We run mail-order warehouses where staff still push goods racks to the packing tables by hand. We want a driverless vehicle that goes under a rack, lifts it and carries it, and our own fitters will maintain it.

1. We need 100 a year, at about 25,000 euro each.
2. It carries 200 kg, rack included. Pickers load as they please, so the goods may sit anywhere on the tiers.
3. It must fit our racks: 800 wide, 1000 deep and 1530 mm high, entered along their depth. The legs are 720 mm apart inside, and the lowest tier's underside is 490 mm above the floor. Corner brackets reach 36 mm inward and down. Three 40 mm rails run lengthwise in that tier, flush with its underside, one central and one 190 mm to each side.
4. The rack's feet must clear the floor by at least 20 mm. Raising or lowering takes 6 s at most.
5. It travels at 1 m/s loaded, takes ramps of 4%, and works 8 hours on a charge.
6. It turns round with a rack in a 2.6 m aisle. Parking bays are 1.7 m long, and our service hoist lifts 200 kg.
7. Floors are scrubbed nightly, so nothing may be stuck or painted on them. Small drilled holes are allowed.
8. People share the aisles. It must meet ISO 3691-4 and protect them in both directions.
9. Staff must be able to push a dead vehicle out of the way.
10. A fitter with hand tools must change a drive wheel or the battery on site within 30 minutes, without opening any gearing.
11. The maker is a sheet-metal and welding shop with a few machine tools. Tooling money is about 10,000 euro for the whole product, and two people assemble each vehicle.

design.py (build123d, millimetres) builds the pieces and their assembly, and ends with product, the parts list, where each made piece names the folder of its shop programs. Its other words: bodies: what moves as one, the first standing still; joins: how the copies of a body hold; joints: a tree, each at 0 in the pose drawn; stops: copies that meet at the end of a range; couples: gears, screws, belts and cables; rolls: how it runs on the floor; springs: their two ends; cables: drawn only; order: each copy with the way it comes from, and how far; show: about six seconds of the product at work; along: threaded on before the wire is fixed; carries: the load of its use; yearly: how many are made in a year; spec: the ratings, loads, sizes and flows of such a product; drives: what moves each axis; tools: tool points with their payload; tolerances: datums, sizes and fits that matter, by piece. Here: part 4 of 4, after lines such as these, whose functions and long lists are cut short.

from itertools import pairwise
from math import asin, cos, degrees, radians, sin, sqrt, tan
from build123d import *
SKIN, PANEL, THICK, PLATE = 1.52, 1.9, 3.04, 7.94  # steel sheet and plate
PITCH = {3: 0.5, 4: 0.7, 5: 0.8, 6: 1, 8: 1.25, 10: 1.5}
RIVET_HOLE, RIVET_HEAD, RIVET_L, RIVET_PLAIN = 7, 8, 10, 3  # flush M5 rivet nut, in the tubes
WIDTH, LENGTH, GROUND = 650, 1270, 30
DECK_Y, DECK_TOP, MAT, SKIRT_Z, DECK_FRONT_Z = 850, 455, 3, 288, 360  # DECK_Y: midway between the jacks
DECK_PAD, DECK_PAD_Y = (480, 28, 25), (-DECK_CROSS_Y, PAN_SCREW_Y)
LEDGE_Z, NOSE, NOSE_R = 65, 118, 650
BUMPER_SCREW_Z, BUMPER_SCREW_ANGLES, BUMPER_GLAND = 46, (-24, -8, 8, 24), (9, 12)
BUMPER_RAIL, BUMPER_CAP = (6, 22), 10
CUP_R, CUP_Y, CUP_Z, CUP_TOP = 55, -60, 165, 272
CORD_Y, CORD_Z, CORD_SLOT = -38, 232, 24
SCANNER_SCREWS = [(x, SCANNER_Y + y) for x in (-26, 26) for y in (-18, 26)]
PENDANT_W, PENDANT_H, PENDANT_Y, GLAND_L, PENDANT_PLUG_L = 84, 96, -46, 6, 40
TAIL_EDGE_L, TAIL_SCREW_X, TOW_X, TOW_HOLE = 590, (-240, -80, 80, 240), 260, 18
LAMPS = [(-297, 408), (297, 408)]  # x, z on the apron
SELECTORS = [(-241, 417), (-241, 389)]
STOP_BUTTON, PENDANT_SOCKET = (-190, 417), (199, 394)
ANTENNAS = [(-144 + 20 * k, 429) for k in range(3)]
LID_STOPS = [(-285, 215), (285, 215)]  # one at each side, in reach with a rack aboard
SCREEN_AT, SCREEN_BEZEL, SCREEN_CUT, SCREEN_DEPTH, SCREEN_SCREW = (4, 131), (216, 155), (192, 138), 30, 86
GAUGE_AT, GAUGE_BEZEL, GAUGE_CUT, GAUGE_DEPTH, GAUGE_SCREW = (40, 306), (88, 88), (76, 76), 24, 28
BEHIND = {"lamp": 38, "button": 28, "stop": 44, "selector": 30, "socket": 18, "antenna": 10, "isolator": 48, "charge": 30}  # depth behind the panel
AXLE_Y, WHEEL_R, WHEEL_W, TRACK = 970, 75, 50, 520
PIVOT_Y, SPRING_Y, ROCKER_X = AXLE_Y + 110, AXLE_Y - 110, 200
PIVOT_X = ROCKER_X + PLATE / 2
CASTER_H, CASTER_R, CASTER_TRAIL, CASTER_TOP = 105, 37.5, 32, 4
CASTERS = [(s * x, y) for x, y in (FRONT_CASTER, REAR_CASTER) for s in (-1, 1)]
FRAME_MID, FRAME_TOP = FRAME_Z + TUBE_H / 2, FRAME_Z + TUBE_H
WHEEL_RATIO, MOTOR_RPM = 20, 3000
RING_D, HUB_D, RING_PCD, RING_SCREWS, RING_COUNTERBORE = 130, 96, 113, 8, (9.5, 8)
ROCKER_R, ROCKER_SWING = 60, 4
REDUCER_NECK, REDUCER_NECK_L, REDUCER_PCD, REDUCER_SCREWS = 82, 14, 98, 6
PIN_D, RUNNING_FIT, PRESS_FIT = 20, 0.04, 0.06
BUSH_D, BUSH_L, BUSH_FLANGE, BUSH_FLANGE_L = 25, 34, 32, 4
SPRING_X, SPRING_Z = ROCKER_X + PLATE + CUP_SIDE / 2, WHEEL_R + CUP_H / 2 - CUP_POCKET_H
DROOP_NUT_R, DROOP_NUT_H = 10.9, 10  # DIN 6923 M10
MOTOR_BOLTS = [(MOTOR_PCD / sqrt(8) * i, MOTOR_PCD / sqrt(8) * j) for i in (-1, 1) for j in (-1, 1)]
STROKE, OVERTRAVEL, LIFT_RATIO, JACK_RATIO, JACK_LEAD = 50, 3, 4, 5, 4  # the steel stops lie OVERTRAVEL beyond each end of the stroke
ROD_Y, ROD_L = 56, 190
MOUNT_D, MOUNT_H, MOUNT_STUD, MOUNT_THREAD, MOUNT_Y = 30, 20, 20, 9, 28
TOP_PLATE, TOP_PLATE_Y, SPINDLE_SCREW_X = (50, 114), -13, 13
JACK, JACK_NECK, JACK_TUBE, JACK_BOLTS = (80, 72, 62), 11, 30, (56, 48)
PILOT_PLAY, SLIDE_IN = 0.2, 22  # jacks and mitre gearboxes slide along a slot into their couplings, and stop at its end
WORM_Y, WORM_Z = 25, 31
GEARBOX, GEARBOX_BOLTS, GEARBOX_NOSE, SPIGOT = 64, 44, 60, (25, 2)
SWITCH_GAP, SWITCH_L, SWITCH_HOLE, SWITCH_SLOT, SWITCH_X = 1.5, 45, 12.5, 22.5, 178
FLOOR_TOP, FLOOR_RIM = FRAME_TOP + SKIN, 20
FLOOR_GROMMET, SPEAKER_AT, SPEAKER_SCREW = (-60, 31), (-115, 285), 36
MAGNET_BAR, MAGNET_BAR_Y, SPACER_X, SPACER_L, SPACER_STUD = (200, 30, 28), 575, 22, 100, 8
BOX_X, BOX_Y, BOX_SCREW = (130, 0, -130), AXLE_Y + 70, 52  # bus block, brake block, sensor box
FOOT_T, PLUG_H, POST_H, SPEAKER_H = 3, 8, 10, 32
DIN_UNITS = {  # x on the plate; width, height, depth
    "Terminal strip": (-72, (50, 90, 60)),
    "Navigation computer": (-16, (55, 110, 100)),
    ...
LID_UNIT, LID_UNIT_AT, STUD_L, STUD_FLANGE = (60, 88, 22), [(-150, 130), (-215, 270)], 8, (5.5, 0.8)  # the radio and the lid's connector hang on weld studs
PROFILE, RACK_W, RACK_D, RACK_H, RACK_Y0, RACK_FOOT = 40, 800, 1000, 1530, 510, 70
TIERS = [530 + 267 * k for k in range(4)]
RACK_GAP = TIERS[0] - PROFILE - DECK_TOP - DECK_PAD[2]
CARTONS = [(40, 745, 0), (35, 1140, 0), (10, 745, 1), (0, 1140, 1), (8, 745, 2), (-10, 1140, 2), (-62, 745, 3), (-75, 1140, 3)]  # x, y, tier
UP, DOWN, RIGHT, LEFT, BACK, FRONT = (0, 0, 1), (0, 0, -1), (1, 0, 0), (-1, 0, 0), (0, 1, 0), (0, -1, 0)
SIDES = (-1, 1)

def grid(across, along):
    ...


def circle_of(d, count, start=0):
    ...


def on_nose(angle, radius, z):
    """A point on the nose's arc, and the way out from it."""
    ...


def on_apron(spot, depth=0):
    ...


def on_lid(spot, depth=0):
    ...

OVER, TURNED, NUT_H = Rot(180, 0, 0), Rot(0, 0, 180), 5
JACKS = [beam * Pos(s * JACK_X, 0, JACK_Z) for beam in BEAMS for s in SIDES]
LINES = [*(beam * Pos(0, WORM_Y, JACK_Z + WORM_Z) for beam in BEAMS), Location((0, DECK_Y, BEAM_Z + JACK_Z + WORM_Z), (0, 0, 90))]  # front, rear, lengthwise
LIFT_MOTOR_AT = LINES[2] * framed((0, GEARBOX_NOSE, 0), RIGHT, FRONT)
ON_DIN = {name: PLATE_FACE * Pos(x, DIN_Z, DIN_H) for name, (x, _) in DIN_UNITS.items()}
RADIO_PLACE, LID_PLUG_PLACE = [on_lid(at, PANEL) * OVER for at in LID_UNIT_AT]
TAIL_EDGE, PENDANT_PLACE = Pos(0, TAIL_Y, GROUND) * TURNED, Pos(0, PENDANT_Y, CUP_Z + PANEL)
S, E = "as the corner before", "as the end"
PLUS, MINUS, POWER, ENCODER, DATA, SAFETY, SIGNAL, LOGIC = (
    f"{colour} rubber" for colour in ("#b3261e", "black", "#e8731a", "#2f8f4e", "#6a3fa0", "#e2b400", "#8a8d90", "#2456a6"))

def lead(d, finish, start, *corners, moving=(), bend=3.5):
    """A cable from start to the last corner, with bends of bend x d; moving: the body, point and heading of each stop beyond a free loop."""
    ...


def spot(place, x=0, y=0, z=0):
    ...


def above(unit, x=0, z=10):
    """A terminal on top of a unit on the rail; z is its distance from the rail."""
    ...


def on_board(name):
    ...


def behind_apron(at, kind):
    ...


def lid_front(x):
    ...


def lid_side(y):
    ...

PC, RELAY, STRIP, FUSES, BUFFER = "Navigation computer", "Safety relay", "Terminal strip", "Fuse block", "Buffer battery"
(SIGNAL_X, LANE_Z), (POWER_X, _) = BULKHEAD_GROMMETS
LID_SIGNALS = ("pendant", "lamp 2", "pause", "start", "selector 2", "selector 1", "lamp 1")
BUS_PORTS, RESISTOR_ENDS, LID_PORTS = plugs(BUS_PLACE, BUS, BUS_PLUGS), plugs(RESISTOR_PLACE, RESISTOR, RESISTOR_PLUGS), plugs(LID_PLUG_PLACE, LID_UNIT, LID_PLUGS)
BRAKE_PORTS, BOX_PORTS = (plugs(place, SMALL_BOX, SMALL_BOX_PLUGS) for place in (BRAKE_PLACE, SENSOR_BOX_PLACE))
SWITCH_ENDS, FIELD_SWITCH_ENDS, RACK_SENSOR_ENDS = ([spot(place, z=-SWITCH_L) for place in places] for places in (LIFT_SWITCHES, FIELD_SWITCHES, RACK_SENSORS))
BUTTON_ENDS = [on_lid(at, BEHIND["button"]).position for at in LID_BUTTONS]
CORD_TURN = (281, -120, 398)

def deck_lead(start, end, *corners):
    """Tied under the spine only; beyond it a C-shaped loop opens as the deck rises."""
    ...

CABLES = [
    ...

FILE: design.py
    # I/O board
    *(lead(3, SIGNAL, on_board(name), (S, 323 - 4 * k, S), (E, S, E), spot(ON_DIN[STRIP], 6 * k - 20, 18, DIN_UNITS[STRIP][1][2])) for k, name in enumerate(LID_SIGNALS)),
    lead(4, SIGNAL, on_board("sounder"), (S, E, S), (E, S, 250), (*SPEAKER_AT, FLOOR_TOP + SPEAKER_H)),
    lead(6, SIGNAL, on_board("sensors"), (S, 340, S), (SIGNAL_X, S, 250), (S, S, LANE_Z), (S, BOX_Y - 45, S), (S, E, 225), (E, S, S), BOX_PORTS[3]),
    deck_lead(BOX_PORTS[0], RACK_SENSOR_ENDS[0], (S, S, 258), (-45, BOX_Y - 25, S), (S, E, S)),
    deck_lead(BOX_PORTS[1], RACK_SENSOR_ENDS[1], (S, S, 216), (S, E, 250)),
    # the lid's three loops
    lead(7, SAFETY, LID_PORTS[0], (S, S, 230), (-160, S, S), (S, S, 420), (-90, 340, S), (E, E, S), above(RELAY, -12, 44)),
    lead(7, DATA, LID_PORTS[1], (S, S, 230), (-150, S, S), (S, S, 422), (-100, 310, S), (E, E, S), above(PC, -16, 56)),
    lead(8, SIGNAL, LID_PORTS[2], (S, S, 230), (-275, 270, S), (S, S, 400), (S, 350, 418), (E, E, S), above(STRIP, -12, 24)),
    # on the lid
    lead(4, SIGNAL, behind_apron(LAMPS[0], "lamp"), (S, 70, S), (E, 170, E), lid_front(-25)),
    lead(4, SAFETY, BUTTON_ENDS[0], (S, S, 404), (S, 70, S), (E, 150, E), lid_front(-15)),
    lead(4, SAFETY, behind_apron(SELECTORS[0], "selector"), (S, 60, S), (E, 130, E), lid_front(-7)),
    lead(4, SIGNAL, behind_apron(SELECTORS[1], "selector"), (S, 60, S), (E, 150, E), lid_front(7)),
    lead(5, SIGNAL, BUTTON_ENDS[1], (S, S, 402), (S, 70, S), (E, 130, E), lid_front(15)),
    lead(5, SAFETY, behind_apron(STOP_BUTTON, "stop"), (S, 70, S), (E, 130, E), lid_front(25)),
    lead(4, SAFETY, on_lid(LID_STOPS[0], BEHIND["stop"]).position, (S, S, 385), (E, E, S), spot(LID_PLUG_PLACE, -20, 25, LID_UNIT[2])),
    lead(4, SAFETY, spot(on_lid(LID_STOPS[0]), 10, 0, -25), spot(on_lid(LID_STOPS[1]), -10, 0, -25)),
    lead(5, SIGNAL, BUTTON_ENDS[2], (S, S, 402), (S, 70, S), (S, 130, E), (S, E, S), lid_side(-17)),
    lead(6, SAFETY, behind_apron(PENDANT_SOCKET, "socket"), (S, 45, S), (S, 110, E), (S, E, S), lid_side(-25)),
    lead(4, SIGNAL, behind_apron(LAMPS[1], "lamp"), (S, 60, S), (235, 90, E), (S, E, S), lid_side(-10)),
    lead(6, DATA, spot(on_lid(SCREEN_AT), -70, SCREEN_CUT[1] / 2, -PANEL - 12), (S, E, S), lid_side(-33)),
    lead(4, DATA, spot(on_lid(GAUGE_AT), -GAUGE_CUT[0] / 2, -20, -PANEL - 12), lid_side(GAUGE_AT[1] - LID_UNIT_AT[1][1] - 20)),
    lead(5, DATA, spot(RADIO_PLACE, -14, -LID_UNIT[1] / 2, 12), (S, E, S), lid_side(-40)),
    *(lead(2.8, MINUS, behind_apron(at, "antenna"), (S, 25, S), (E, 65, E), spot(RADIO_PLACE, 20 * k - 20, LID_UNIT[1] / 2, 16)) for k, at in enumerate(ANTENNAS)),
    # the pendant's coiled cord, drawn at its outer diameter, and its straight tail
    lead(18, MINUS, spot(PENDANT_PLACE, PENDANT_W / 2 + GLAND_L, CORD_Y - PENDANT_Y, CORD_Z - CUP_Z - PANEL), (86, -44, S), (118, -60, 340), (170, S, 456), CORD_TURN, bend=2.7),
    lead(6, MINUS, CORD_TURN, (258, -122, 362), (E, -66, E), spot(on_apron(PENDANT_SOCKET), z=PENDANT_PLUG_L)),
]


# ================================================================ product
def locked(name):
    """Screws, bolts and the nuts under the lid are set with medium thread lock, but for those that go into ABS."""
    return f"{name}, thread lock" if name.endswith((" screw", " bolt", "Stud nut")) and name not in ("Sounder screw", "Clamp screw") else name


def n(name, *numbers):
    return [f"{locked(name)}-{k}" for k in numbers]


def share(name, group, each):
    """The copies of a piece that belong to one of several like groups, counted from 0."""
    return n(name, *range(group * each + 1, (group + 1) * each + 1))


def made(folder, material, finish):
    return {"folder": folder, "material": material, "finish": finish}


def bought(name, finish, material, grams, *threads):
    return {"bought": name, "finish": finish, "material": material, "grams": grams, **({"threads": list(threads)} if threads else {})}


def thread(d, start, way, length, male=False, pitch=None):
    return {"male": male, "d": d, "pitch": pitch or PITCH[d], "from": list(start), "to": list(Vector(start) + Vector(way) * length)}


def neck(d):
    return thread(d, (0, 0, 0), DOWN, 14, True, 1)


def put(copies, way=None, travel=None):
    copies = [copies] if isinstance(copies, str) else list(copies)
    return {"put": copies, **({"from": list(way), "travel": travel} if way else {})}


def group(name, *steps):
    return {"group": name, "steps": list(steps)}


def pairs(firsts, seconds, how):
    return [[a, b, how] for a in firsts for b in seconds]


def hinge(name, on, at, axis, **more):
    return {"name": name, "type": "hinge", "on": on, "moves": name, "at": list(at), "axis": list(axis), **more}


def reduces(follows, drive, ratio, first, second):
    return {"follows": follows, "drive": drive, "ratio": ratio, "between": [first, second], "unit": True}


S235, DC01, GALVANISED, ALUMINIUM = "mild steel S235", "steel DC01", "galvanised steel DX51D", "aluminium 6061-T6"
WHITE, BLACK, GREY, ZINC = "#f2f2f0 paint", "black plastic", "#9a9da0 plastic", "zinc steel"
CASTER = "swivel plate caster 75 mm, crowned polyurethane wheel, sealed ball races, 150 kg"
HUB_REDUCER = "planetary hub reducer 20:1, 60 N m, with input clamp hub, wheel bearings and lip seal"
DRIVE_MOTOR = "servo motor 48 V 400 W, 1.27 N m, 3000 rpm, with 2500-line encoder and 24 V brake 1.3 N m"
LIFT_MOTOR = "servo motor 48 V 200 W, 0.64 N m, 3000 rpm, with absolute encoder and 24 V brake 1.3 N m"
LIFT_GEARBOX = "spiral bevel gearbox 4:1, twin output, 15 N m, with input clamp hub"
MITRE_GEARBOX = "spiral bevel gearbox 1:1, through shaft, long input neck, 15 N m"
SCREW_JACK = "worm gearbox jack 5 kN, 5:1, with lead screw Tr20x4 and thrust bearings"
SAFETY_EDGE = "safety edge 35 x 58 with 8k2 contact strip, on its curved rail"
TAIL_SAFETY_EDGE = "safety edge 35 x 58 with 8k2 contact strip, on its straight rail"
SCANNER = "safety laser scanner 24 V 6 W, 270 degrees, 5 m, with switched protective and warning fields and Ethernet"
PENDANT = "joystick pendant 24 V with enabling switch and coiled cord"
TOUCHSCREEN = "7 inch touchscreen panel 24 V 5 W"
GAUGE = "panel charge gauge 24 V 0.5 W, RS485"
BARREL = thread(12, (0, 0, 0), DOWN, SWITCH_L, True, 1)
RIVET_NUTS = {  # the tube that each is set in
    "Skin nut": [f"{tube}-{k}" for k in (1, 2) for tube in ("Lower rail", "Arch rail", "Tail rail", *["Upper rail"] * 3)],
    "Cover nut": [*n("Rear cross tube", 1, 1), *n("Upper cross tube", 1, 1)], "Cabinet nut": n("Cabinet cross tube", 1, 1, 2, 2),
    "Bridge nut": n("Centre cross tube", 1, 1, 2, 2), "Drive plate nut": n("Centre cross tube", 2, 2, 3, 3), "Pan nut": n("Deck end tube", 1, 1, 2, 2),
}
CLINCH_NUTS = {  # M4: the sheet that they are pressed into, and how many
    "Lid nut": ("Cabinet shell-1", 4), "Isolator nut": ("Switch recess-1", 4), "Gyro nut": ("Sensor bridge-1", 2), "Servo nut": ("Drive plate-1", 14),
    "Switchgear nut": ("Electrical plate-1", 10), "Guard nut": ("Scanner bracket-1", 4), "Cup nut": ("Cup base-1", 4),
}

PIECES = {
    **{name: made(name.lower().replace(" ", "_"), material, finish) for material, finish, names in (
        (S235, WHITE, ("Lower rail", "Arch rail", "Tail rail", "Cabinet cross tube", "Centre cross tube", "Rear cross tube", "Caster plate", "Pivot lug", "Spring seat", "Post",
                       "Lift pad", "Upper rail", "Upper cross tube", "Kick plate", "Jacking plate", "Harness tab", "Nose bracket", "Nose ledge", "Nose strip", "Tail bracket", "Tail ledge")),
        (S235, ZINC, ("Rocker plate", "Rocker boss", "Spring cup", "Caster shelf", "Lift beam", "Top plate", "Switch bracket", "Sensor bridge")),
        (S235, "dark grey paint", ("Deck long tube", "Deck end tube", "Deck cross tube", "Sensor tab")),
        (DC01, WHITE, ("Cabinet shell", "Cabinet floor", "Bulkhead", "Front stiffener", "Switch recess", "Lid", "Apron", "Side skin", "Rear cover", "Deck pan", "Cup wall", "Cup base", "Scanner bracket", "Scanner guard")),
        (GALVANISED, ZINC, ("Battery tray", "Battery strap", "Electrical plate", "Drive plate", "Screen clamp", "Gauge clamp", "Lift spine")),
        (ALUMINIUM, "aluminium", ("Jack bracket",)),
        (ALUMINIUM, "black anodised aluminium", ("Wheel ring",)),
        ("steel C45", "blackened steel", ("Pivot pin", "Cross shaft")),
        ("free-cutting steel 11SMnPb30", ZINC, ("Stop collar",)),
        ("spring steel", "blackened steel", ("Suspension spring",)),
        ("rubber NBR", "black rubber", ("Deck mat", "Deck pad")),
        ("rubber", "#e0661c rubber", ("Tyre",)),
        ("foam", "black rubber", ("Strap pad", "Screen gasket", "Gauge gasket")),
        ("FR4", "green", ("IO board",)),
    ) for name in names},
    "Pivot bush": made("bush", "phosphor bronze", "bronze"),
    "Guide bush": made("bush", "phosphor bronze", "bronze"),

    "Bumper": bought(SAFETY_EDGE, "black rubber", "rubber EPDM", 800),
    "Bumper rail": bought(SAFETY_EDGE, "aluminium", "aluminium", 220, *(thread(5, *on_nose(a, NOSE_R, BUMPER_SCREW_Z - GROUND), BUMPER_RAIL[0]) for a in BUMPER_SCREW_ANGLES)),
    "Tail bumper": bought(TAIL_SAFETY_EDGE, "black rubber", "rubber EPDM", 730),
    "Warning label": bought("self-adhesive no-step label 120 x 30", "#e2b400 plastic", "PC", 1),
    "Tail bumper rail": bought(TAIL_SAFETY_EDGE, "aluminium", "aluminium", 200, *(thread(5, (x, 0, BUMPER_SCREW_Z - GROUND), FRONT, BUMPER_RAIL[0]) for x in TAIL_SCREW_X)),
    "Caster top": bought(CASTER, ZINC, "steel", 380),
    "Caster fork": bought(CASTER, ZINC, "steel", 330),
    "Caster wheel": bought(CASTER, "#d9651e plastic", "polyurethane", 290),
    "Hub reducer": bought(HUB_REDUCER, "blackened steel", "steel", 1700, *(thread(5, (x, y, -REDUCER_NECK_L), UP, 11) for x, y in MOTOR_BOLTS),
                          *(thread(6, (x, y, 0), UP, 11) for x, y in circle_of(REDUCER_PCD, REDUCER_SCREWS))),
    "Sun shaft": bought(HUB_REDUCER, "steel", "steel", 150),
    "Wheel hub": bought(HUB_REDUCER, "blackened steel", "steel", 1650, *(thread(5, (x, y, 0), DOWN, 10.8) for x, y in circle_of(RING_PCD, RING_SCREWS))),
    "Drive motor": bought(DRIVE_MOTOR, "black paint", "aluminium", 1400),
    "Drive rotor": bought(DRIVE_MOTOR, "steel", "steel", 500),
    "Rubber buffer": bought("hollow rubber buffer 28, for a 10 mm bolt", "black rubber", "rubber NR", 40),
    "Droop nut": bought("flange nut DIN 6923 M10", ZINC, "steel", 12, thread(10, (0, 0, 0), UP, DROOP_NUT_H)),
    "Cabinet washer": bought("thick washer DIN 7349 M5", ZINC, "steel", 2.4),
    "Circlip": {**bought("circlip DIN 471 20 x 1.2", "blackened steel", "spring steel", 2), "flexible": True},
    "Jack housing": bought(SCREW_JACK, "#2f5f9e paint", "aluminium", 950, *(thread(8, (x, y, 0), UP, 15) for x, y in grid(*JACK_BOLTS))),
    "Jack worm": bought(SCREW_JACK, "steel", "steel", 150),
    "Jack worm wheel": bought(SCREW_JACK, "bronze", "bronze", 140),
    "Jack spindle": bought(SCREW_JACK, "steel", "steel", 480, *(thread(6, (s * SPINDLE_SCREW_X, 0, 0), DOWN, 12) for s in SIDES)),
    "Lift gearbox": bought(LIFT_GEARBOX, "aluminium", "aluminium", 900, *(thread(5, (x, GEARBOX_NOSE, z), FRONT, 11) for x, z in MOTOR_BOLTS),
                           *(thread(8, (x, y, -WORM_Z), UP, 15) for x, y in grid(GEARBOX_BOLTS, GEARBOX_BOLTS))),
    "Gearbox output": bought(LIFT_GEARBOX, "steel", "steel", 270),
    "Gearbox pinion": bought(LIFT_GEARBOX, "steel", "steel", 120),
    "Mitre gearbox": bought(MITRE_GEARBOX, "aluminium", "aluminium", 750,
                            *(thread(8, (x, y, s * WORM_Z), (0, 0, -s), 15) for x, y in grid(GEARBOX_BOLTS, GEARBOX_BOLTS) for s in SIDES)),
    "Mitre input": bought(MITRE_GEARBOX, "steel", "steel", 170),
    "Mitre output": bought(MITRE_GEARBOX, "steel", "steel", 270),
    "Lift motor": bought(LIFT_MOTOR, "black paint", "aluminium", 1050),
    "Lift rotor": bought(LIFT_MOTOR, "steel", "steel", 400),
    "Shaft key": bought("parallel key DIN 6885 A 5 x 5 x 12", "steel", "steel", 2.2),
    "Coupling": bought("jaw coupling 30 x 40, keyed clamp hubs 14 mm, 7.5 N m", "aluminium", "aluminium", 60),
    "Guide rod": bought("hard-chromed ground shaft 20 f7 x 190, both ends tapped M8", "chrome", "hardened shaft steel", 450, thread(8, (0, 0, 0), DOWN, 18), thread(8, (0, 0, -ROD_L), UP, 18)),
    "Deck mount": bought("rubber bobbin mount 30 x 20, M8 male and female, 70 Shore A, 1.2 kN", "black rubber", "rubber NR", 45,
                         thread(8, (0, 0, 0), DOWN, MOUNT_STUD, True), thread(8, (0, 0, MOUNT_H), DOWN, MOUNT_THREAD)),
    "Lift switch": bought("inductive proximity switch M12x1, 24 V, 4 mm", "nickel", "brass", 30, BARREL),
    "Field switch": bought("inductive safety switch M12x1, 24 V, 4 mm, two OSSD outputs, PL d", "nickel", "brass", 30, BARREL),
    "Rack sensor": bought("diffuse photoelectric sensor M12x1, 24 V, 0 to 100 mm", "nickel", "brass", 30, BARREL),

    "Gyro": bought("inertial unit 24 V 1 W, CAN", "#b3261e paint", "aluminium", 90),
    "Magnet sensor": bought("magnetic guide sensor bar 200 mm, 24 V 1.5 W, CAN", "#2f5f9e paint", "aluminium", 250, *(thread(5, (s * SPACER_X, 0, 0), DOWN, SPACER_STUD + 2) for s in SIDES)),
    "Sensor spacer": bought("hexagon spacer M5 x 100, male and female", "aluminium", "aluminium", 24, thread(5, (0, 0, 0), DOWN, 12), thread(5, (0, 0, -SPACER_L), DOWN, SPACER_STUD, True)),
    "Servo drive": bought("servo drive 48 V, 15 A, 40 A peak, CANopen, with two-channel STO, ready contact, undervoltage trip, limit inputs and encoder repeater", "black paint", "aluminium", 380),
    "Brake chopper": bought("brake chopper 48 V, switching at 60 V, with resistor 2.2 ohm 100 W", "aluminium", "aluminium", 400),
    "Bus block": bought("distribution block 48 V 80 A, four ways with 20 A fuses, and a 24 V bar", GREY, "PA6", 150),
    "Brake block": bought("distribution box 24 V 4 A, 4 ports M12, with suppressors", GREY, "PA6", 110),
    "Sensor box": bought("sensor distribution box 24 V, 4 ports M12", "#e2b400 plastic", "PA6", 110),
    "Sounder": bought("voice sounder 24 V 3 W", BLACK, "ABS", 120, *(thread(4, (s * SPEAKER_SCREW, 0, 0), UP, 12) for s in SIDES)),
    "Isolator": bought("battery isolator switch 60 V 100 A, flange mounted", "#c0281e plastic", "PA6", 170),
    "Charge socket": bought("charge socket 58 V 20 A, two power pins and four pilot pins, with cap", BLACK, "PA6", 50, neck(22)),
    "Battery": bought("LiFePO4 battery 48 V 32 Ah with BMS protection, thermistor, 60 A fuse and two handles", "#27374d paint", "steel", 16000),
    "DIN rail": bought("DIN rail EN 60715 35 x 7.5", ZINC, "steel", 110),
    "Radio": bought("WLAN client 24 V 4 W, three antenna ports", "#3d4a57 paint", "aluminium", 200),
    "Lid connector": bought("passive interface box 24 V 4 A, three keyed sockets", GREY, "PA6", 110),
    "Lid stud": bought("weld stud ISO 13918 PT M4 x 8", "steel", "steel", 1, thread(4, (0, 0, -STUD_FLANGE[1]), DOWN, STUD_L - STUD_FLANGE[1], True)),
    "Buffer battery": bought("standby battery module 24 V, 1.2 Ah NiMH, with 0.1 A charger, blocking diode and 3 A fuse", "#3d4a57 paint", "PA6", 650),
    "Navigation computer": bought("fanless navigation computer 24 V 15 W, CAN, Ethernet, digital I/O, power-fail-safe flash", "#55595e paint", "aluminium", 750),
    "Safety relay": bought("programmable safety relay 24 V 3 W with speed monitor, two-channel inputs, STO outputs and force-guided 4 A brake contacts", "#e2b400 plastic", "PA6", 300),
    "Terminal strip": bought("pluggable terminal strip 24 V 20 A, 40 ways in four tiers", GREY, "PA6", 120),
    "Converter": bought("DC-DC converter 48 V to 24 V 120 W", "aluminium", "aluminium", 520),
    "Fuse block": bought("fuse block 48 V, 50 A, 25 A and 6 A fuses, with minus bar", "#e8e8e4 plastic", "PA6", 240),
    "Contactor": bought("DC contactor 48 V 100 A, 24 V 2 W coil with suppressor, and mirror contact", BLACK, "PA6", 200),
    "Charge relay": bought("two-pole DC power relay 60 V 30 A, 24 V 2 W coil with suppressor, and mirror contact", BLACK, "PA6", 90),
    "Precharge resistor": bought("aluminium-housed resistor 22 ohm 50 W, 250 V", "aluminium", "aluminium", 35),
    "Grommet": bought("rubber grommet 40 x 34", "black rubber", "rubber EPDM", 4),
    "Harness grommet": bought("rubber grommet 40 x 34, for 3 mm sheet", "black rubber", "rubber EPDM", 5),
    "Scanner grommet": bought("rubber grommet 20 x 14", "black rubber", "rubber EPDM", 2),
    "Laser scanner": bought(SCANNER, "#e0c22a paint", "aluminium", 500, *(thread(5, (x, y, 0), UP, 13) for x, y in SCANNER_SCREWS)),
    "Scanner window": bought(SCANNER, BLACK, "PC", 300),
    "Pendant": bought(PENDANT, "#ee8a1c plastic", "ABS", 260),
    "Joystick": bought(PENDANT, "black rubber", "rubber", 70),
    "Amber lamp": bought("amber LED signal lamp 22 mm, 24 V 0.5 W", "#f09a0a plastic", "PC", 25, neck(22)),
    "Emergency stop button": bought("emergency stop button 22 mm, two NC contacts, 24 V 3 A", "#b5182b plastic", "PA6", 45, neck(22)),
    "Selector switch": bought("selector switch 16 mm, two contacts, 24 V 1 A", BLACK, "PA6", 15, neck(16)),
    "Brake release switch": bought("key switch 16 mm, two changeover contacts and one NC, 24 V 3 A", BLACK, "PA6", 20, neck(16)),
    "Pendant socket": bought("panel socket M12, 8 poles, 24 V", "nickel", "brass", 15, neck(16), thread(12, (0, 0, 3), UP, 7, True, 1)),
    "Pendant plug": bought("cable plug M12, 8 poles, 24 V", BLACK, "TPU", 12, thread(12, (0, 0, 3), UP, 7.5, pitch=1)),
    "Antenna": bought("WLAN swivel antenna with SMA bulkhead jack", BLACK, "TPE", 12, thread(6.35, (0, 0, 0), DOWN, 10, True, 0.706)),
    "Reset button": bought("push button 22 mm, 24 V 1 A", "#3c4040 plastic", "PA6", 20, neck(22)),
    "Start button": bought("lit push button 22 mm, green, 24 V 1 A", "#4be06a plastic", "PC", 20, neck(22)),
    "Pause button": bought("lit push button 22 mm, red, 24 V 1 A", "#f0564e plastic", "PC", 20, neck(22)),
    "Panel ring M22": bought("knurled panel ring M22x1", BLACK, "PA6", 2, thread(22, (0, 0, 0), UP, NUT_H, pitch=1)),
    "Panel ring M16": bought("knurled panel ring M16x1", BLACK, "PA6", 1, thread(16, (0, 0, 0), UP, NUT_H, pitch=1)),
    "Antenna nut": bought("SMA nut 1/4-36", "brass", "brass", 0.4, thread(6.35, (0, 0, 0), UP, 2, pitch=0.706)),
    "Touchscreen": bought(TOUCHSCREEN, "#c9cacc paint", "ABS", 480, *(thread(4, (s * SCREEN_SCREW, 0, -SCREEN_DEPTH), UP, 12) for s in SIDES)),
    "Touchscreen fascia": bought(TOUCHSCREEN, "#3f3533 plastic", "PC", 30),
    "Touchscreen display": bought(TOUCHSCREEN, "#5d574e plastic", "PC", 50),
    "Charge gauge": bought(GAUGE, "#464b53 plastic", "ABS", 100, *(thread(4, (s * GAUGE_SCREW, 0, -GAUGE_DEPTH), UP, 12) for s in SIDES)),
    "Gauge display": bought(GAUGE, "#383d46 plastic", "PC", 10),

    **dict.fromkeys(RIVET_NUTS, bought("flush knurled rivet nut M5", ZINC, "steel", 1.5, thread(5, (0, 0, -RIVET_PLAIN), DOWN, RIVET_L - RIVET_PLAIN))),
    **{name: {"bought": size} for size, names in {
        "ISO7380 M3x6": ["Board screw"], "ISO7380 M4x6": ["Rail screw", "Guard screw", "Cup screw", "Lid screw"],
        "ISO7380 M4x8": ["Sensor screw", "Servo screw", "Plate screw", "Contactor screw", "Isolator screw"], "ISO7380 M4x12": ["Sounder screw", "Clamp screw"],
        "ISO7380 M5x8": ["Bumper screw", "Switch bracket screw", "Spine screw"], "ISO7380 M5x10": ["Tail bumper screw"],
        "ISO7380 M5x12": ["Pan screw", "Bridge screw", "Spacer screw", "Drive plate screw", "Cabinet screw", "Skin screw", "Cover screw", "Tail scanner screw"],
        "ISO4762 M5x16": ["Motor screw", "Scanner screw"], "ISO4762 M5x50": ["Wheel screw"],
        "ISO4762 M6x10": ["Strap screw"], "ISO4762 M6x16": ["Reducer screw", "Spindle screw"], "ISO4762 M8x10": ["Deck screw"], "ISO4762 M8x12": ["Caster screw", "Gearbox bolt"],
        "ISO4762 M8x16": ["Beam screw"], "ISO4762 M8x20": ["Rod screw"], "ISO4762 M8x25": ["Collar screw", "Jack screw"], "ISO4762 M8x50": ["Jack bolt"],
        "ISO4017 M10x140": ["Droop bolt"], "ISO4032 M4": ["Stud nut"], "ISO4035 M10": ["Jam nut"], "ISO4035 M12x1": ["Switch nut"], "ISO7089 M8": ["Beam washer"],
        "CLINCH M4": CLINCH_NUTS, "CLINCH M5": ["Switch bracket nut", "Spine nut"], "CLINCH M6": ["Strap nut"],
        "STANDOFF M4x20": ["Plate standoff"], "STANDOFF M3x10": ["Board standoff"],
    }.items() for name in names},

    "Rack": {**bought("four-tier rack of 40 x 40 aluminium profile, on levelling feet", "#c9cbcd paint", "aluminium", 42000), "prop": True},
    "Rack cap": {**bought("end cap for 40 x 40 profile", BLACK, "PA6", 7), "prop": True},
    "Carton": {**bought("filled carton 505 x 380 x 205", "#b98a62 paint", "card", 12000), "prop": True},
}

HANDS, ENDS = ("right", "left"), ("front", "rear")  # the vehicle's own right is -x
BODIES = {"frame": ["Lower rail-1"], "deck": [
    *(copy for name in ("Jack spindle", "Guide rod", "Top plate", "Rod screw", "Stop collar", "Collar screw", "Pan nut", "Pan screw") for copy in share(name, 0, 4)),
    *(copy for name in ("Spindle screw", "Deck mount", "Deck screw") for copy in share(name, 0, 8)), *share("Switch nut", 1, 4), "Deck pan-1", "Deck mat-1",
    *(copy for name in ("Deck long tube", "Deck end tube", "Deck cross tube", "Deck pad", "Sensor tab", "Rack sensor") for copy in n(name, 1, 2))],
    "rack": ["Rack-1", *share("Rack cap", 0, 4), *share("Carton", 0, len(CARTONS))]}
JOINTS = [
    {"name": "lift", "type": "slide", "on": "frame", "moves": "deck", "at": [0, DECK_Y, DECK_TOP], "axis": UP, "range": [-OVERTRAVEL, STROKE + OVERTRAVEL]},
    {"name": "rack", "type": "slide", "on": "frame", "moves": "rack", "at": [0, DECK_Y, TIERS[0] - PROFILE], "axis": UP, "range": [0, STROKE + OVERTRAVEL - RACK_GAP], "lifts_off": True},
]
STOPS = [{"joint": "lift", "at": -OVERTRAVEL, "between": ["Jack spindle-1", "Jack housing-1"]}, {"joint": "lift", "at": STROKE + OVERTRAVEL, "between": ["Stop collar-1", "Lift beam-1"]}]
COUPLES, DRIVES, COIL_SPRINGS, ROLLING = [], [], [], []
JOINS = [
    *pairs(n("Lower rail", 1, 2), [*n("Cabinet cross tube", 1, 2), *n("Centre cross tube", 1, 2)], "weld"),  # MIG
    *pairs(n("Tail rail", 1, 2), ["Centre cross tube-3", "Rear cross tube-1"], "weld"),
    *pairs(n("Caster plate", 1, 2), n("Cabinet cross tube", 1, 2), "weld"),
    *pairs(share("Pivot lug", 0, 4), ["Centre cross tube-3"], "weld"),
    *pairs(n("Spring seat", 1, 2), ["Centre cross tube-2"], "weld"),
    *pairs(n("Upper rail", 1, 2), ["Upper cross tube-1"], "weld"),
    *pairs(share("Nose bracket", 0, 4), ["Cabinet cross tube-1", "Nose ledge-1"], "weld"),
    ["Nose strip-1", "Nose ledge-1", "weld"], *pairs(share("Tail bracket", 0, 4), ["Rear cross tube-1", "Tail ledge-1"], "weld"),
    *pairs(["Cabinet floor-1", "Bulkhead-1"], ["Cabinet shell-1"], "weld"), ["Cabinet floor-1", "Bulkhead-1", "weld"], ["Cup base-1", "Cup wall-1", "weld"],  # TIG stitches
    *pairs(n("Deck long tube", 1, 2), [*n("Deck end tube", 1, 2), *n("Deck cross tube", 1, 2)], "weld"),
    *pairs(["Front stiffener-1", "Switch recess-1"], ["Cabinet shell-1"], "weld"), *pairs(["Lid-1"], share("Lid stud", 0, 4), "weld"),
    ["Apron-1", "Lid-1", "weld"],  # spot welds along its flange
    *([nut, sheet, "press"] for name, (sheet, count) in CLINCH_NUTS.items() for nut in share(name, 0, count)),
    *([f"{name}-{k}", tube, "crimp"] for name, tubes in RIVET_NUTS.items() for k, tube in enumerate(tubes, 1)),  # upset behind the wall
    *([f"Switch bracket nut-{k + 1}", f"Switch bracket-{k // 2 + 1}", "press"] for k in range(4)), *pairs(n("Strap nut", 1, 2), ["Cabinet floor-1"], "press"),
    *([f"Spine nut-{k + 1}", f"Lift beam-{k // 4 + 1}", "press"] for k in range(8)),
    *pairs(share("Plate standoff", 0, 4), ["Bulkhead-1"], "press"), *pairs(share("Board standoff", 0, 6), ["Electrical plate-1"], "press"),
    *pairs([f"{name}-1" for name in DIN_UNITS], ["DIN rail-1"], "snap"),
    *pairs(n("Grommet", 1, 2), ["Bulkhead-1"], "snap"), ["Grommet-3", "Cabinet floor-1", "snap"],  # a grommet is folded into its hole
    ["Scanner grommet-1", "Cabinet shell-1", "snap"], *pairs(n("Warning label", 1, 2), ["Nose ledge-1"], "glue"),
    *pairs(["Touchscreen fascia-1", "Touchscreen display-1"], ["Touchscreen-1"], "glue"), ["Gauge display-1", "Charge gauge-1", "glue"],
    *pairs(["Screen gasket-1", "Gauge gasket-1"], ["Lid-1"], "glue"),  # gaskets and the strap's pads are self-adhesive, and drawn unsqueezed
    *pairs(["Deck pan-1", *n("Deck pad", 1, 2)], ["Deck mat-1"], "glue"), *pairs(n("Strap pad", 1, 2), ["Battery strap-1"], "glue"), ["Pendant-1", "Cup base-1", "rests"],
    *pairs(share("Carton", 0, len(CARTONS)), ["Rack-1"], "rests"), *pairs(share("Rack cap", 0, 4), ["Rack-1"], "press"),
    *([f"Harness tab-{k}", f"Centre cross tube-{tube}", "weld"] for k, tube in enumerate((1, 1, 3), 1)),
    *([f"Harness grommet-{k}", f"Harness tab-{k}", "snap"] for k in (1, 2, 3)),
    *([f"Guide bush-{k}", f"Jack bracket-{k}", "press"] for k in range(1, 5)),
    *([f"Shaft key-{k + 1}", f"Cross shaft-{k // 2 + 1}", "press"] for k in range(12)),
    ["Gearbox pinion-1", "Lift rotor-1", "clamp"],
]

for i, (s, hand) in enumerate(zip(SIDES, HANDS)):
    k, rocker, wheel, rotor, axle = i + 1, f"{hand} rocker", f"{hand} wheel", f"{hand} rotor", (s * TRACK / 2, AXLE_Y, WHEEL_R)
    BODIES[rocker] = [*(f"{name}-{k}" for name in ("Rocker plate", "Rocker boss", "Spring cup", "Caster shelf", "Hub reducer", "Drive motor")), f"Caster top-{k + 2}",
                      *share("Pivot bush", i, 2), *share("Reducer screw", i, REDUCER_SCREWS), *share("Motor screw", i, 4), *share("Caster screw", i + 2, 4)]
    BODIES[wheel] = [f"Wheel hub-{k}", f"Wheel ring-{k}", f"Tyre-{k}", *share("Wheel screw", i, RING_SCREWS)]
    BODIES[rotor] = [f"Drive rotor-{k}", f"Sun shaft-{k}"]
    JOINTS += [hinge(rocker, "frame", (s * PIVOT_X, PIVOT_Y, WHEEL_R), RIGHT, range=[-ROCKER_SWING, ROCKER_SWING]), hinge(wheel, rocker, axle, RIGHT), hinge(rotor, rocker, axle, RIGHT)]
    STOPS += [{"joint": rocker, "at": ROCKER_SWING, "between": [f"Spring cup-{k}", f"Droop nut-{k}"]}, {"joint": rocker, "at": -ROCKER_SWING, "between": [f"Spring cup-{k}", f"Rubber buffer-{k}"]}]
    COUPLES.append(reduces(rotor, wheel, -WHEEL_RATIO, f"Sun shaft-{k}", f"Wheel hub-{k}"))
    DRIVES.append({"joint": wheel, "by": [f"Drive motor-{k}", f"Drive rotor-{k}"], "rated": 23, "peak": 60, "speed": 6 * MOTOR_RPM / WHEEL_RATIO, "brake": True})
    COIL_SPRINGS.append({"copy": f"Suspension spring-{k}", "from": [rocker, [s * SPRING_X, SPRING_Y, SPRING_Z]], "to": ["frame", [s * SPRING_X, SPRING_Y, FRAME_TOP]]})
    ROLLING.append([wheel, f"Tyre-{k}"])
    JOINS += [*pairs([f"Rocker boss-{k}", f"Spring cup-{k}", f"Caster shelf-{k}"], [f"Rocker plate-{k}"], "weld"), *pairs(share("Pivot bush", i, 2), [f"Rocker boss-{k}"], "press"),
              [f"Sun shaft-{k}", f"Drive rotor-{k}", "clamp"], [f"Tyre-{k}", f"Wheel ring-{k}", "overmould"], [f"Rubber buffer-{k}", *n("Droop bolt", k), "press"],
              *pairs([f"{name}-{k}" for name in ("Caster plate", "Kick plate", "Jacking plate", "Post", "Arch rail")], [f"Lower rail-{k}"], "weld"),
              *pairs([f"Tail bracket-{k}", f"Jacking plate-{k + 2}", f"Post-{k + 2}", f"Arch rail-{k}"], [f"Tail rail-{k}"], "weld"),
              *pairs([f"Spring seat-{k}", *n("Post", k, k + 2)], [f"Arch rail-{k}"], "weld"),
              *([f"Lift pad-{j}", other, "weld"] for j in (k, k + 2) for other in (f"Post-{j}", f"Upper rail-{k}")), [f"Sensor tab-{k}", f"Deck cross tube-{k}", "weld"]]

for k, ((x, y), carrier) in enumerate(zip(CASTERS, ("frame", "frame", *(f"{hand} rocker" for hand in HANDS))), 1):
    swivel, wheel = f"caster {k} swivel", f"caster {k} wheel"
    BODIES[swivel], BODIES[wheel] = [f"Caster fork-{k}"], [f"Caster wheel-{k}"]
    JOINTS += [hinge(swivel, carrier, (x, y, CASTER_H), UP), hinge(wheel, swivel, (x, y + CASTER_TRAIL, CASTER_R), RIGHT)]
    ROLLING.append([wheel, f"Caster wheel-{k}"])

SHAFT_LINES = [  # name, axis, the through shaft in the middle, and the shafts at its two ends
    ("front lift shaft", RIGHT, "Mitre output-1", n("Jack worm", 1, 2)), ("rear lift shaft", LEFT, "Mitre output-2", n("Jack worm", 3, 4)),
    ("long lift shaft", BACK, "Gearbox output-1", n("Mitre input", 1, 2))]
for i, (shaft, axis, middle, ends) in enumerate(SHAFT_LINES):
    BODIES[shaft] = [middle, *ends, *share("Cross shaft", i, 2), *share("Shaft key", i, 4), *share("Coupling", i, 4)]
    JOINTS.append(hinge(shaft, "frame", LINES[i].position, axis))
    for side, (cross, end) in enumerate(zip(share("Cross shaft", i, 2), ends)):
        JOINS += [*pairs([f"Coupling-{4 * i + side + 1}"], [middle, cross], "clamp"), *pairs([f"Coupling-{4 * i + side + 3}"], [cross, end], "clamp")]
BODIES["lift rotor"] = ["Lift rotor-1", "Gearbox pinion-1"]
JOINTS.append(hinge("lift rotor", "frame", LIFT_MOTOR_AT.position, RIGHT))
for j, jack in enumerate(JACKS, 1):  # each mesh of the lift is listed from the deck back to the motor
    wheel = f"jack {j} wheel"
    BODIES[wheel] = [f"Jack worm wheel-{j}"]
    JOINTS.append(hinge(wheel, "frame", jack.position, UP))
    COUPLES += [reduces(wheel, "lift", -360 / JACK_LEAD, f"Jack worm wheel-{j}", f"Jack spindle-{j}"),
                reduces(SHAFT_LINES[(j - 1) // 2][0], wheel, JACK_RATIO, f"Jack worm-{j}", f"Jack worm wheel-{j}")]
COUPLES += [*(reduces("long lift shaft", f"{end} lift shaft", 1, f"Mitre input-{k}", f"Mitre output-{k}") for k, end in enumerate(ENDS, 1)),
            reduces("lift rotor", "long lift shaft", LIFT_RATIO, "Gearbox pinion-1", "Gearbox output-1")]
DRIVES.append({"joint": "lift", "by": ["Lift motor-1", "Lift rotor-1"], "rated": 3200, "peak": 6400,  # gearboxes and jacks together taken at 16% efficiency
               "speed": MOTOR_RPM / 60 / LIFT_RATIO / JACK_RATIO * JACK_LEAD, "brake": True})


def side_steps(k):
    return group(f"side {k}", put(f"Arch rail-{k}"), put([f"Lower rail-{k}", f"Tail rail-{k}"], DOWN, 20), put(n("Post", k, k + 2), UP, 60))


def caster(k):
    return put([f"Caster top-{k}", f"Caster fork-{k}", f"Caster wheel-{k}"], DOWN, 30)


def drive_unit_steps(i):
    k, out, inward = i + 1, (SIDES[i], 0, 0), (-SIDES[i], 0, 0)
    return [
        group(f"rocker {k}", put(f"Rocker plate-{k}"), put([f"Rocker boss-{k}", f"Spring cup-{k}"], out, 60), put(f"Caster shelf-{k}", DOWN, 20)),
        group(f"wheel {k}", put(f"Wheel ring-{k}"), {"put": [f"Tyre-{k}"], "in_place": "poured"}),
        group(f"drive unit {k}", put(f"@rocker {k}"), put(f"Pivot bush-{2 * i + 1}", LEFT, 45), put(f"Pivot bush-{2 * i + 2}", RIGHT, 45),
              put([f"Hub reducer-{k}", f"Sun shaft-{k}", f"Wheel hub-{k}"], out, 80), put(share("Reducer screw", i, REDUCER_SCREWS), inward, 25),
              put([f"Drive motor-{k}", f"Drive rotor-{k}"], inward, 60), put(share("Motor screw", i, 4), inward, 140),
              caster(k + 2), put(share("Caster screw", i + 2, 4), DOWN, 20)),
        put(n("Droop bolt", k), UP, 150), put(f"Rubber buffer-{k}", DOWN, 140), put(f"Suspension spring-{k}", DOWN, 140),
        put(f"@drive unit {k}", DOWN, 170), put(f"Pivot pin-{k}", inward, 115),
        put(f"Circlip-{2 * i + 1}", LEFT, 15), put(f"Circlip-{2 * i + 2}", RIGHT, 15), put(f"Droop nut-{k}", DOWN, 30), put(f"Jam nut-{k}", DOWN, 30),
        put(f"@wheel {k}", out, 100), put(share("Wheel screw", i, RING_SCREWS), out, 65),
    ]


def shaft_steps(line, side, unit):
    """Coupling, shaft and coupling go on from the middle outward; the unit at the end drops into its slot and slides home."""
    out, j = Vector(SHAFT_LINES[line][1]) * SIDES[side], 2 * line + side + 1
    return [put(f"Coupling-{4 * line + side + 1}", out, 30), put(f"@cross shaft {j}", out, 30), put(f"Coupling-{4 * line + side + 3}", out, 30),
            {"put": unit, "path": [list(out * (SLIDE_IN - 1)), [0, 0, 100]]}]


LIFT_STEPS = [
    *(group(f"cross shaft {j + 1}", put(f"Cross shaft-{j + 1}"), put(share("Shaft key", j, 2), UP, 10)) for j in range(6)),
    *(group(f"jack {j + 1}", put(f"Jack bracket-{j + 1}"), put(f"Guide bush-{j + 1}", UP, 45),
            put([f"{name}-{j + 1}" for name in ("Jack housing", "Jack worm", "Jack worm wheel", "Jack spindle")], UP, 90), put(share("Jack screw", j, 2), DOWN, 55)) for j in range(4)),
    *(group(f"beam {i + 1}", put(f"Lift beam-{i + 1}"), put(share("Spine nut", i, 4), DOWN, 10)) for i in (0, 1)),
    group("lift switches", put("Switch bracket-1"), put(n("Switch bracket nut", 1, 2), DOWN, 10), put(n("Lift switch", 1, 2), LEFT, 50),
          put(n("Switch nut", 1, 3), RIGHT, 30), put(n("Switch nut", 2, 4), LEFT, 35)),
    group("field switches", put("Switch bracket-2"), put(n("Switch bracket nut", 3, 4), DOWN, 10), put(n("Field switch", 1, 2), RIGHT, 50),
          put(n("Switch nut", 9, 11), LEFT, 30), put(n("Switch nut", 10, 12), RIGHT, 35)),
    group("spine", put("Lift spine-1"), put(["Lift gearbox-1", "Gearbox output-1", "Gearbox pinion-1"], UP, 20), put(share("Gearbox bolt", 2, 4), DOWN, 45),
          put(["Lift motor-1", "Lift rotor-1"], LEFT, 45), put(share("Motor screw", 2, 4), LEFT, 125),
          *(step for i in (0, 1) for step in (*shaft_steps(2, i, [f"Mitre {part}-{i + 1}" for part in ("gearbox", "input", "output")]), put(share("Gearbox bolt", i, 4), DOWN, 45)))),
    group("lift", put("@spine"), put("@beam 1", DOWN, 20), put("@beam 2", DOWN, 20), put(share("Spine screw", 0, 8), UP, 20),
          *(step for j in range(4) for step in (*shaft_steps(j // 2, j % 2, [f"@jack {j + 1}"]), put(share("Jack bolt", j, 2), DOWN, 60))),
          put(share("Guide rod", 0, 4), UP, 195), put(share("Top plate", 0, 4), UP, 20), put([*share("Rod screw", 0, 4), *share("Spindle screw", 0, 8)], UP, 25),
          put(share("Deck mount", 0, 8), UP, 25), put(share("Stop collar", 0, 4), DOWN, 20), put(share("Collar screw", 0, 4), DOWN, 40),
          put("@lift switches", DOWN, 110), put("@field switches", DOWN, 110), put(share("Switch bracket screw", 0, 4), UP, 15)),
    put("@lift", UP, 150), put(share("Beam washer", 0, 8), UP, 45), put(share("Beam screw", 0, 8), UP, 45),
]

ORDER = [
    side_steps(1), side_steps(2), put("@side 1"), put([*n("Cabinet cross tube", 1, 2), *n("Centre cross tube", 1, 2, 3)], RIGHT, 30), put("@side 2", RIGHT, 30),
    put(n("Caster plate", 1, 2), DOWN, 20), put([*share("Pivot lug", 0, 4), *share("Jacking plate", 0, 4)], DOWN, 40),
    put([*n("Spring seat", 1, 2), "Rear cross tube-1"], UP, 60), put(share("Tail bracket", 0, 4), DOWN, 80), put("Tail ledge-1", BACK, 80),
    put(share("Lift pad", 0, 4), UP, 20), put(n("Upper rail", 1, 2), UP, 20), put("Upper cross tube-1", UP, 40), put(share("Nose bracket", 0, 4), FRONT, 30),
    group("nose", put("Nose ledge-1"), put("Nose strip-1", DOWN, 20)), put("@nose", DOWN, 20),
    put("Kick plate-1", LEFT, 20), put("Kick plate-2", RIGHT, 20), put(share("Harness tab", 0, 3), BACK, 20),  # the frame is coated after this step
    put(share("Harness grommet", 0, 3), BACK, 10), put(share("Skin nut", 0, 6), LEFT, 15), put(share("Skin nut", 1, 6), RIGHT, 15), put(share("Cover nut", 0, 4), BACK, 15),
    put([*share("Cabinet nut", 0, 4), *share("Bridge nut", 0, 4), *share("Drive plate nut", 0, 4)], UP, 15),
    put(["Bumper-1", "Bumper rail-1"], FRONT, 80), put(n("Warning label", 1, 2), UP, 20),
    *(put(n("Bumper screw", k), -on_nose(a, 0, 0)[1], 15) for k, a in enumerate(BUMPER_SCREW_ANGLES, 1)),
    put(["Tail bumper-1", "Tail bumper rail-1"], BACK, 30), put(share("Tail bumper screw", 0, 4), FRONT, 15),
    put(["Laser scanner-2", "Scanner window-2"], BACK, 100), put(share("Tail scanner screw", 0, 4), DOWN, 35),
    caster(1), caster(2), put(share("Caster screw", 0, 8), DOWN, 20),
    *drive_unit_steps(0), *drive_unit_steps(1),
    group("magnet sensor", put("Magnet sensor-1"), put(n("Sensor spacer", 1, 2), UP, 15)),
    group("sensors", put("Sensor bridge-1"), put(n("Gyro nut", 1, 2), DOWN, 10), put("Gyro-1", UP, 30), put(n("Sensor screw", 1, 2), UP, 35),
          put("@magnet sensor", DOWN, 20), put(n("Spacer screw", 1, 2), UP, 25)),
    put("@sensors", UP, 270), put(share("Bridge screw", 0, 4), UP, 25),
    group("drives", put("Drive plate-1"), put(share("Servo nut", 0, 14), DOWN, 10),
          put([*share("Servo drive", 0, 3), "Brake chopper-1", "Bus block-1", "Brake block-1", "Sensor box-1"], UP, 20), put(share("Servo screw", 0, 14), UP, 45)),
    put("@drives", UP, 130), put(share("Drive plate screw", 0, 4), UP, 20),
    *LIFT_STEPS,
    group("shell", put("Cabinet shell-1"), put(share("Lid nut", 0, 4), DOWN, 10)),
    group("floor", put("Cabinet floor-1"), put(n("Strap nut", 1, 2), DOWN, 10)),
    group("bulkhead", put("Bulkhead-1"), put(share("Plate standoff", 0, 4), BACK, 25)),
    group("recess", put("Switch recess-1"), put(share("Isolator nut", 0, 4), LEFT, 10)),
    group("cabinet", put("@shell"), put("Front stiffener-1", BACK, 430), put("@recess", LEFT, 30), put("@floor", BACK, 430), put("@bulkhead", BACK, 30)),
    group("cup back", put("Cup base-1"), put(share("Cup nut", 0, 4), FRONT, 10)), group("cup", put("Cup wall-1"), put("@cup back", BACK, 120)),
    group("scanner seat", put("Scanner bracket-1"), put(n("Guard nut", 1, 2), RIGHT, 10), put(n("Guard nut", 3, 4), LEFT, 10)),
    group("fitted cabinet", put("@cabinet"), put(n("Grommet", 1, 2), BACK, 10), put("Grommet-3", UP, 10), put("Scanner grommet-1", FRONT, 10),
          put("Sounder-1", UP, 20), put(n("Sounder screw", 1, 2), DOWN, 15)),
    put("@fitted cabinet", UP, 300), put(share("Cabinet washer", 0, 4), UP, 20), put(share("Cabinet screw", 0, 4), UP, 20),
    put("@scanner seat", FRONT, 120), put(["Laser scanner-1", "Scanner window-1"], FRONT, 100), put(share("Scanner screw", 0, 4), DOWN, 35),
    put("Scanner guard-1", LEFT, 40), put("Scanner guard-2", RIGHT, 40), put(n("Guard screw", 1, 2), LEFT, 15), put(n("Guard screw", 3, 4), RIGHT, 15),
    put("@cup", FRONT, 120), {"put": share("Cup screw", 0, 4), "path": [[0, 60, 0], [0, 0, 300]]},
    group("switchgear", put("Electrical plate-1"), put([*share("Board standoff", 0, 6), *share("Switchgear nut", 0, 10)], BACK, 15),
          put(["DIN rail-1", *n("Contactor", 1, 2), "Precharge resistor-1", "Charge relay-1"], FRONT, 20),
          put([*n("Rail screw", 1, 2), *share("Contactor screw", 0, 8)], FRONT, 75), put([f"{name}-1" for name in DIN_UNITS], FRONT, 20),
          put("IO board-1", FRONT, 15), put(share("Board screw", 0, 6), FRONT, 15)),
    {"put": ["@switchgear"], "path": [[0, -15, 0], [0, 0, 240]]}, put(share("Plate screw", 0, 4), FRONT, 75),
    put("Battery tray-1", UP, 300), put("Battery-1", UP, 300),
    group("strap", put("Battery strap-1"), put(n("Strap pad", 1, 2), DOWN, 200)), put("@strap", UP, 300), put(n("Strap screw", 1, 2), UP, 20),
    put(["Isolator-1", "Charge socket-1", "Brake release switch-1"], RIGHT, 60), put(share("Isolator screw", 0, 4), RIGHT, 30), put(["Panel ring M22-7", "Panel ring M16-4"], LEFT, 40),
    group("rear cover", put("Rear cover-1"), put(n("Emergency stop button", 2, 3), BACK, 50), put(n("Panel ring M22", 8, 9), FRONT, 50)),
    put("@rear cover", BACK, 110), put(share("Cover screw", 0, 4), BACK, 15),
    put("Side skin-1", LEFT, 40), put("Side skin-2", RIGHT, 40),
    put(share("Skin screw", 0, 6), LEFT, 15), put(share("Skin screw", 1, 6), RIGHT, 15),
    group("deck frame", put("Deck long tube-1"), put(n("Deck cross tube", 1, 2), RIGHT, 20), put("Deck long tube-2", RIGHT, 20), put(n("Deck end tube", 1, 2), UP, 40), put(n("Sensor tab", 1, 2), UP, 40)),
    group("fitted deck frame", put("@deck frame"), put(share("Pan nut", 0, 4), UP, 15),
          put(n("Rack sensor", 1, 2), UP, 50), put(n("Switch nut", 5, 7), UP, 35), put(n("Switch nut", 6, 8), DOWN, 30)),
    put("@fitted deck frame", UP, 40), put(share("Deck screw", 0, 8), UP, 65),
    group("pan", put("Deck pan-1"), put("Deck mat-1", UP, 10), put(n("Deck pad", 1, 2), UP, 10)), put("@pan", UP, 180), put(share("Pan screw", 0, 4), UP, 15),
    group("studded lid", put("Lid-1"), put("Apron-1", DOWN, 10), put(share("Lid stud", 0, 4), DOWN, 10)),  # the lid is coated after this step
    group("lid", put("@studded lid"), put(["Radio-1", "Lid connector-1"], DOWN, 15), put(share("Stud nut", 0, 4), DOWN, 30), put(["Screen gasket-1", "Gauge gasket-1"], UP, 10),
          put([*n("Amber lamp", 1, 2), "Emergency stop button-1", *n("Selector switch", 1, 2), "Pendant socket-1", *n("Antenna", 1, 2, 3)], FRONT, 50),
          put([*n("Panel ring M22", 1, 2, 3), *n("Panel ring M16", 1, 2, 3), *n("Antenna nut", 1, 2, 3)], BACK, 50),
          put(["Reset button-1", "Start button-1", "Pause button-1"], UP, 35), put(n("Panel ring M22", 4, 5, 6), DOWN, 35),
          put(n("Emergency stop button", 4, 5), UP, 50), put(n("Panel ring M22", 10, 11), DOWN, 50),
          put(["Touchscreen-1", "Touchscreen fascia-1", "Touchscreen display-1"], UP, 40), put(["Charge gauge-1", "Gauge display-1"], UP, 35),
          put(["Screen clamp-1", "Gauge clamp-1"], DOWN, 40), put(share("Clamp screw", 0, 4), DOWN, 15)),
    {"put": ["@lid"], "path": [[0, -45, 0], [0, 0, 120]]}, put(share("Lid screw", 0, 4), UP, 15),
    put(["Pendant-1", "Joystick-1"], UP, 120), put("Pendant plug-1", FRONT, 15),
    put("Rack-1", UP, 500), put(share("Rack cap", 0, 4), UP, 15), put(n("Carton", 2, 4, 6, 8), BACK, 600), put(n("Carton", 1, 3, 5, 7), FRONT, 500),
]

product = {
    "name": "Under-ride rack-lifting warehouse AGV",
    "yearly": 100,
    "pieces": {locked(name): piece for name, piece in PIECES.items()},
    "bodies": BODIES,
    "joins": JOINS,
    "joints": JOINTS,
    "stops": STOPS,
    "couples": COUPLES,
    "springs": COIL_SPRINGS,
    "rolls": {"along": FRONT, "wheels": ROLLING},  # it also reverses, and steers or turns on the spot by its two wheels' speeds
    "drives": DRIVES,
    "tools": [{"on": "Deck mat-1", "at": [0, DECK_Y + sum(DECK_PAD_Y) / 2, DECK_TOP], "payload_kg": 200}],
    "carries": [{"on": n("Deck pad", 1, 2), "newtons": 1960}],
    "tolerances": {name: {"features": [{"at": [(BUSH_D + PRESS_FIT) / 2, 0, -BUSH_L / 2], "size": [-0.008, 0.008]}]} for name in ("Pivot bush", "Guide bush")},
    "cables": CABLES,
    "order": ORDER,
    "show": [{"move": {"lift": RACK_GAP}, "seconds": 0.7, "steady": True}, {"move": {"lift": STROKE, "rack": STROKE - RACK_GAP}, "seconds": 1, "steady": True},
             {"move": {"roll": 900}, "seconds": 2.6},
             {"move": {"lift": RACK_GAP, "rack": 0}, "seconds": 1, "steady": True}, {"move": {"lift": 0}, "seconds": 0.7, "steady": True}],
    "spec": {"grams": 150000, "volts": 48, "watts": 175, "run_hours": 8},
}
